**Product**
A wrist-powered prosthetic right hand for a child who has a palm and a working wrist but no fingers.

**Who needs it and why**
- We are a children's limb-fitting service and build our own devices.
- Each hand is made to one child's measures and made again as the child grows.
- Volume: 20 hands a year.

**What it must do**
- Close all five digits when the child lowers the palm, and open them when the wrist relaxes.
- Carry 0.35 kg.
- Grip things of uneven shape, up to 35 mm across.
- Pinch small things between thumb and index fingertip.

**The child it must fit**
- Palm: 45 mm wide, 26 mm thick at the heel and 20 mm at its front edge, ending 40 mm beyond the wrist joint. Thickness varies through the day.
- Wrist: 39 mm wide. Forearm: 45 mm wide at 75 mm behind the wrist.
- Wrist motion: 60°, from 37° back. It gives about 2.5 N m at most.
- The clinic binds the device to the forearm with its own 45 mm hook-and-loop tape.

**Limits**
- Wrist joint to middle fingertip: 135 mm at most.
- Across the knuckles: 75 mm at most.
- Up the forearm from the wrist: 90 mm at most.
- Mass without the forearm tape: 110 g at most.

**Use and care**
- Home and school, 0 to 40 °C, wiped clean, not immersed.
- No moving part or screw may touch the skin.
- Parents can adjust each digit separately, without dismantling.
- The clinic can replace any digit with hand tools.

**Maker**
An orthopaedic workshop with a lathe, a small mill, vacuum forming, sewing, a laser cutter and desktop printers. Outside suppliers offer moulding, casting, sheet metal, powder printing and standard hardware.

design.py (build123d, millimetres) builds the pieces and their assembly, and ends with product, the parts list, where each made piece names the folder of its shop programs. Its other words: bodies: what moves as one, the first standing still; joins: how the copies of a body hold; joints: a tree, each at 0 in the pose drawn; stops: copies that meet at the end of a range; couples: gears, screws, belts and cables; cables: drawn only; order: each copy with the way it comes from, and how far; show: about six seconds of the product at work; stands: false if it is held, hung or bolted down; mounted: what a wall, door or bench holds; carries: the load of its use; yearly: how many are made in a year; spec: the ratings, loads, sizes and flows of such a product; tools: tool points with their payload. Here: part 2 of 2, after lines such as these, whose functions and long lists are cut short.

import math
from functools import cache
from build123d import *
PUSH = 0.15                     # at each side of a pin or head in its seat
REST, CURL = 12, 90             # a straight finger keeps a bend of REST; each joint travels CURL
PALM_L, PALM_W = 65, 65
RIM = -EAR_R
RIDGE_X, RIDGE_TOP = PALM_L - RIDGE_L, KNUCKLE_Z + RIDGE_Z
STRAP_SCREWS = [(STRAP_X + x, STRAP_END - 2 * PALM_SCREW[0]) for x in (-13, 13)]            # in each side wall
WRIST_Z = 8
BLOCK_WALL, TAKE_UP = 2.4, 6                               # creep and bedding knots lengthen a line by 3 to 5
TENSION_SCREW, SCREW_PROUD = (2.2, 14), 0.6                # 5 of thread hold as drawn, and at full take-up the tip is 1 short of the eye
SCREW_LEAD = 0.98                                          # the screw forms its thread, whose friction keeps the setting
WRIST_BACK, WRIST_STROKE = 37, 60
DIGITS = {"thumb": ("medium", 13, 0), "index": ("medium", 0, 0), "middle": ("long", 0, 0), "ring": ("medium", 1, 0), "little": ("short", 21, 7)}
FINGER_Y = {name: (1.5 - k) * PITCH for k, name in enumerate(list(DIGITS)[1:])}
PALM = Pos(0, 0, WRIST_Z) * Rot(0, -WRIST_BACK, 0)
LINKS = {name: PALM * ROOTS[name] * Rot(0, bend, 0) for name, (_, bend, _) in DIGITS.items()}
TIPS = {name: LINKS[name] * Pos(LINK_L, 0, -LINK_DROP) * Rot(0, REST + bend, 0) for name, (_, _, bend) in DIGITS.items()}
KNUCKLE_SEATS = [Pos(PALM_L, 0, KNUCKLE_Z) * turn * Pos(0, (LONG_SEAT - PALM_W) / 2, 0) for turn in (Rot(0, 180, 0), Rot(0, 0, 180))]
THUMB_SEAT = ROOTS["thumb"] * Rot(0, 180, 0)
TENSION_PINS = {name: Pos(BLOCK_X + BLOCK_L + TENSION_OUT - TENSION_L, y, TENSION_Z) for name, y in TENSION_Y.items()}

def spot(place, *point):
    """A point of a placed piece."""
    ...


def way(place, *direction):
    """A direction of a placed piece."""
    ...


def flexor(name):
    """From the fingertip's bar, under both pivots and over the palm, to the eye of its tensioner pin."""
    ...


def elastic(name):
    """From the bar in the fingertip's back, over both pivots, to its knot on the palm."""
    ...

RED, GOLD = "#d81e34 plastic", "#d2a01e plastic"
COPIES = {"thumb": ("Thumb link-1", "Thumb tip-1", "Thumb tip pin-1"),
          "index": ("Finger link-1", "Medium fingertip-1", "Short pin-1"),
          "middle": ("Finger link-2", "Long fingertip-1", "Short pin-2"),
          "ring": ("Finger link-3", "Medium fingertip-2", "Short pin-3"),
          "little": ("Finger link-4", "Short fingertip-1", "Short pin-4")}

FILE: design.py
# The bends in the closed grip: thumb and index finger pinch tip to tip, and the other fingertips lie at the palm straps.
# The pinch is met first, at 34 degrees of the wrist; its two lines then stretch while the other fingers close.
CLOSED = {"thumb": (52, 41), "index": (58, 58), "middle": (77, 77), "ring": (77, 77), "little": (83, 83)}
LET_OUT = 0.6                   # let out so far, a screw keeps two diameters of thread; no stop keeps it from going on
LINE_PULL = 22                  # newtons in each line at the tensioner, from 2.4 N m at the wrist
STRAP_PUSH = 81                 # newtons of the child's palm on the straps, for the same
KNUCKLE_TORQUE = 80             # N mm: 17 N pass the line's 70 degrees of bends and pull on a lever of 6.5, less elastic and pivot
PALM_SCREWS, STRAP_WASHERS = ([f"{piece}-{k}" for k in range(1, 2 * len(STRAP_SCREWS) + 1)] for piece in ("Palm screw", "Strap washer"))


def pin_step(pin, seat, travel):
    """A finger pin slides in on its leg, so that its barb clears the link's bore."""
    return {"put": [pin], "path": [way(seat, -PUSH, 0, 0), way(seat, 0, -travel, 0)]}


def printed(folder, finish):
    return {"folder": folder, "material": "PLA", "finish": finish}


bodies = {"gauntlet": ["Gauntlet-1"],
          "palm": ["Palm-1", "Knuckle pin-1", "Knuckle pin-2", "Thumb pin-1", "Palm pad-1", "Palm liner-1",
                   "Inner palm strap-1", "Outer palm strap-1", *STRAP_WASHERS, *PALM_SCREWS]}
# The elastics hold the wrist up through the lines. With these slack, it tilts 6 further back, onto the gauntlet
joints = [{"name": "wrist", "type": "hinge", "on": "gauntlet", "moves": "palm", "at": [0, 0, WRIST_Z], "axis": [0, 1, 0],
           "range": [0, WRIST_STROKE], "holds_by": "hand"}]
stops, couples, digit_steps = [], [], []
for k, (name, (link_copy, tip_copy, pin_copy)) in enumerate(COPIES.items(), 1):
    axis = way(LINKS[name], 0, 1, 0)
    bodies |= {f"{name} link": [link_copy], f"{name} tip": [tip_copy, pin_copy],
               f"{name} tensioner": [f"Tensioner pin-{k}"], f"{name} screw": [f"Tensioner screw-{k}"]}
    hinges = [(f"{name} knuckle", "palm", f"{name} link", LINKS[name], [link_copy, "Palm-1"]),
              (f"{name} middle joint", f"{name} link", f"{name} tip", TIPS[name], [tip_copy, link_copy])]
    for (joint, parent, child, place, pair), bend, closed in zip(hinges, DIGITS[name][1:], CLOSED[name]):
        joints.append({"name": joint, "type": "hinge", "on": parent, "moves": child, "at": place.position, "axis": axis, "range": [-bend, CURL - bend]})
        stops += [{"joint": joint, "at": end, "between": pair} for end in (-bend, CURL - bend)]
        couples.append({"follows": joint, "drive": "wrist", "ratio": (closed - bend) / WRIST_STROKE, "cable": True})
    at = TENSION_PINS[name].position
    joints += [{"name": f"{name} take-up", "type": "slide", "on": "gauntlet", "moves": f"{name} tensioner", "at": at, "axis": [1, 0, 0], "range": [-TAKE_UP, 0]},
               {"name": f"{name} adjusting screw", "type": "screw", "on": f"{name} tensioner", "moves": f"{name} screw", "at": at, "axis": [1, 0, 0],
                "pitch": SCREW_LEAD, "range": [-360 * LET_OUT / SCREW_LEAD, 360 * TAKE_UP / SCREW_LEAD], "after": {f"{name} take-up": -TAKE_UP}}]
    stops += [{"joint": f"{name} take-up", "at": 0, "between": [f"Tensioner screw-{k}", "Tensioner block-1"]},
              {"joint": f"{name} take-up", "at": -TAKE_UP, "between": [f"Tensioner pin-{k}", "Tensioner block-1"]}]
    digit_steps.append({"group": name, "steps": [
        {"put": [link_copy]},
        {"put": [tip_copy], "from": way(TIPS[name], 1, 0, 0), "travel": 15},
        pin_step(pin_copy, TIPS[name], 14)]})

UNDER = way(PALM, 0, 0, -1)
product = {
    "name": "3D-printed prosthetic hand for a child, wrist-powered",
    "yearly": 20,
    "pieces": {
        "Gauntlet": printed("gauntlet", GOLD),
        "Dovetail plug": printed("dovetail_plug", GOLD),
        "Tensioner block": printed("tensioner_block", GOLD),
        "Tensioner pin": printed("tensioner_pin", GOLD),
        "Wrist pin": printed("wrist_pin", RED),
        "Wrist cap": printed("wrist_cap", RED),
        "Palm": printed("palm", RED),
        "Knuckle pin": printed("knuckle_pin", RED),
        "Thumb pin": printed("thumb_pin", RED),
        "Finger link": printed("proximal_link", RED),
        "Thumb link": printed("proximal_link", GOLD),
        "Short fingertip": printed("short_fingertip", RED),
        "Medium fingertip": printed("medium_fingertip", RED),
        "Thumb tip": printed("medium_fingertip", GOLD),
        "Long fingertip": printed("long_fingertip", RED),
        "Short pin": printed("short_pin", RED),
        "Thumb tip pin": printed("short_pin", GOLD),
        "Gauntlet pad": {"folder": "gauntlet_pad", "material": "foam", "finish": "white foam"},
        "Palm pad": {"folder": "palm_pad", "material": "foam", "finish": "white foam"},
        "Palm liner": {"folder": "palm_liner", "material": "foam", "finish": "white foam"},
        "Inner palm strap": {"folder": "inner_palm_strap", "material": "fabric", "finish": "black fabric"},
        "Outer palm strap": {"folder": "outer_palm_strap", "material": "fabric", "finish": "black fabric"},
        "Tensioner screw": {"bought": "countersunk thread-forming screw for plastics 2.2 x 14", "material": "steel", "finish": "zinc steel", "grams": 0.35,
                            "threads": [{"male": True, "d": TENSION_SCREW[0], "pitch": -SCREW_LEAD,
                                         "from": [0, 0, -TENSION_SCREW[0] / 2], "to": [0, 0, -TENSION_SCREW[1]]}]},
        "Palm screw": {"bought": "TAPPING 2.2x9.5"},
        "Strap washer": {"bought": "ISO7089 M2.5"},
    },
    "bodies": bodies,
    "joins": [*[[pin, tip, "snap"] for _, tip, pin in COPIES.values()],
              *[[pin, "Palm-1", "snap"] for pin in ("Knuckle pin-1", "Knuckle pin-2", "Thumb pin-1")],
              ["Wrist cap-1", "Wrist pin-1", "snap"], ["Wrist cap-2", "Wrist pin-2", "snap"],
              ["Dovetail plug-1", "Gauntlet-1", "glue"], ["Gauntlet pad-1", "Gauntlet-1", "glue"],
              ["Palm pad-1", "Palm-1", "glue"], ["Palm liner-1", "Palm-1", "glue"]],
    "joints": joints,
    "stops": stops,
    "couples": couples,
    # No supply and no electrics: the wearer's wrist drives the five lines, and letting it go releases the grip.
    "cables": [*map(flexor, DIGITS), *map(elastic, DIGITS)],
    "order": [
        {"put": ["Gauntlet-1"]},
        {"put": ["Palm-1"], "from": way(PALM, 1, 0, 0), "travel": 30},
        {"put": ["Wrist pin-1"], "path": [[0, -18, 0], [0, 0, -20]]},
        {"put": ["Wrist cap-1"], "from": [0, 1, 0], "travel": 10},
        {"put": ["Wrist pin-2"], "path": [[0, 18, 0], [0, 0, -20]]},
        {"put": ["Wrist cap-2"], "from": [0, -1, 0], "travel": 10},
        *digit_steps,
        *[{"put": [f"@{name}"], "from": way(LINKS[name], 1, 0, 0), "travel": 20} for name in ("ring", "little")],
        pin_step("Knuckle pin-1", PALM * KNUCKLE_SEATS[0], 36),
        *[{"put": [f"@{name}"], "from": way(LINKS[name], 1, 0, 0), "travel": 20} for name in ("middle", "index")],
        pin_step("Knuckle pin-2", PALM * KNUCKLE_SEATS[1], 36),
        {"put": ["@thumb"], "from": way(LINKS["thumb"], 1, 0, 0), "travel": 20},
        pin_step("Thumb pin-1", PALM * THUMB_SEAT, 20),
        {"group": "tensioner", "steps": [
            {"put": ["Tensioner block-1"]},
            {"put": [f"Tensioner pin-{k}" for k in range(1, 6)], "from": [1, 0, 0], "travel": 20},
            {"put": [f"Tensioner screw-{k}" for k in range(1, 6)], "from": [-1, 0, 0], "travel": 20}]},
        {"put": ["@tensioner"], "from": [-1, 0, 0], "travel": 50},
        # Elastics and lines are threaded, tied and set here, before the plug is glued
        {"put": ["Dovetail plug-1"], "from": [-1, 0, 0], "travel": 30},
        {"put": ["Gauntlet pad-1"], "from": [0, 0, -1], "travel": 30},
        {"put": ["Palm liner-1"], "from": UNDER, "travel": 30},
        {"put": ["Palm pad-1"], "from": UNDER, "travel": 30},
        {"put": ["Inner palm strap-1"], "from": UNDER, "travel": 15},
        {"put": ["Outer palm strap-1"], "from": UNDER, "travel": 15},
        {"put": STRAP_WASHERS, "from": UNDER, "travel": 15},
        {"put": PALM_SCREWS, "from": UNDER, "travel": 20},
    ],
    "show": [{"move": {"wrist": WRIST_STROKE / 2}, "seconds": 1.2}, {"move": {"wrist": 0}, "seconds": 1},
             {"move": {"wrist": WRIST_STROKE}, "seconds": 2}, {"move": {"wrist": 0}, "seconds": 1.8}],
    # Four fingertips at 1.7 N hold 6.8 N by friction on their brushed-on rubber, where bare PLA would hold 4.1. They reach round things to 40 across: a bottle is taken by its neck.
    "tools": [{"on": "Palm-1", "at": spot(PALM, RIDGE_X - 5, 0, RIM), "payload_kg": 0.35}],
    "carries": [{"on": [COPIES[name][1] for name in FINGER_Y], "newtons": 3.5}],       # 0.35 kg, hung in the curled fingers
    "spec": {"grams": 91,
             "work": [{"drive": "wrist", "by": "hand", "out": "middle knuckle", "travel": CLOSED["middle"][0], "newtons": KNUCKLE_TORQUE}],
             "loads": [{"on": "Tensioner block-1", "newtons": 5 * LINE_PULL, "way": [1, 0, 0]},
                       {"on": "Tensioner pin-3", "newtons": LINE_PULL, "way": [1, 0, 0]},
                       {"on": "Inner palm strap-1", "newtons": STRAP_PUSH, "way": UNDER},
                       {"on": "Palm-1", "newtons": 5 * LINE_PULL, "way": way(PALM, -1, 0, 0), "at": spot(PALM, PALM_L, 0, 0)}]},
    "stands": False,
    "mounted": ["Gauntlet-1"],      # worn: tape through its slots binds it to the forearm and takes the wrist's torque
}
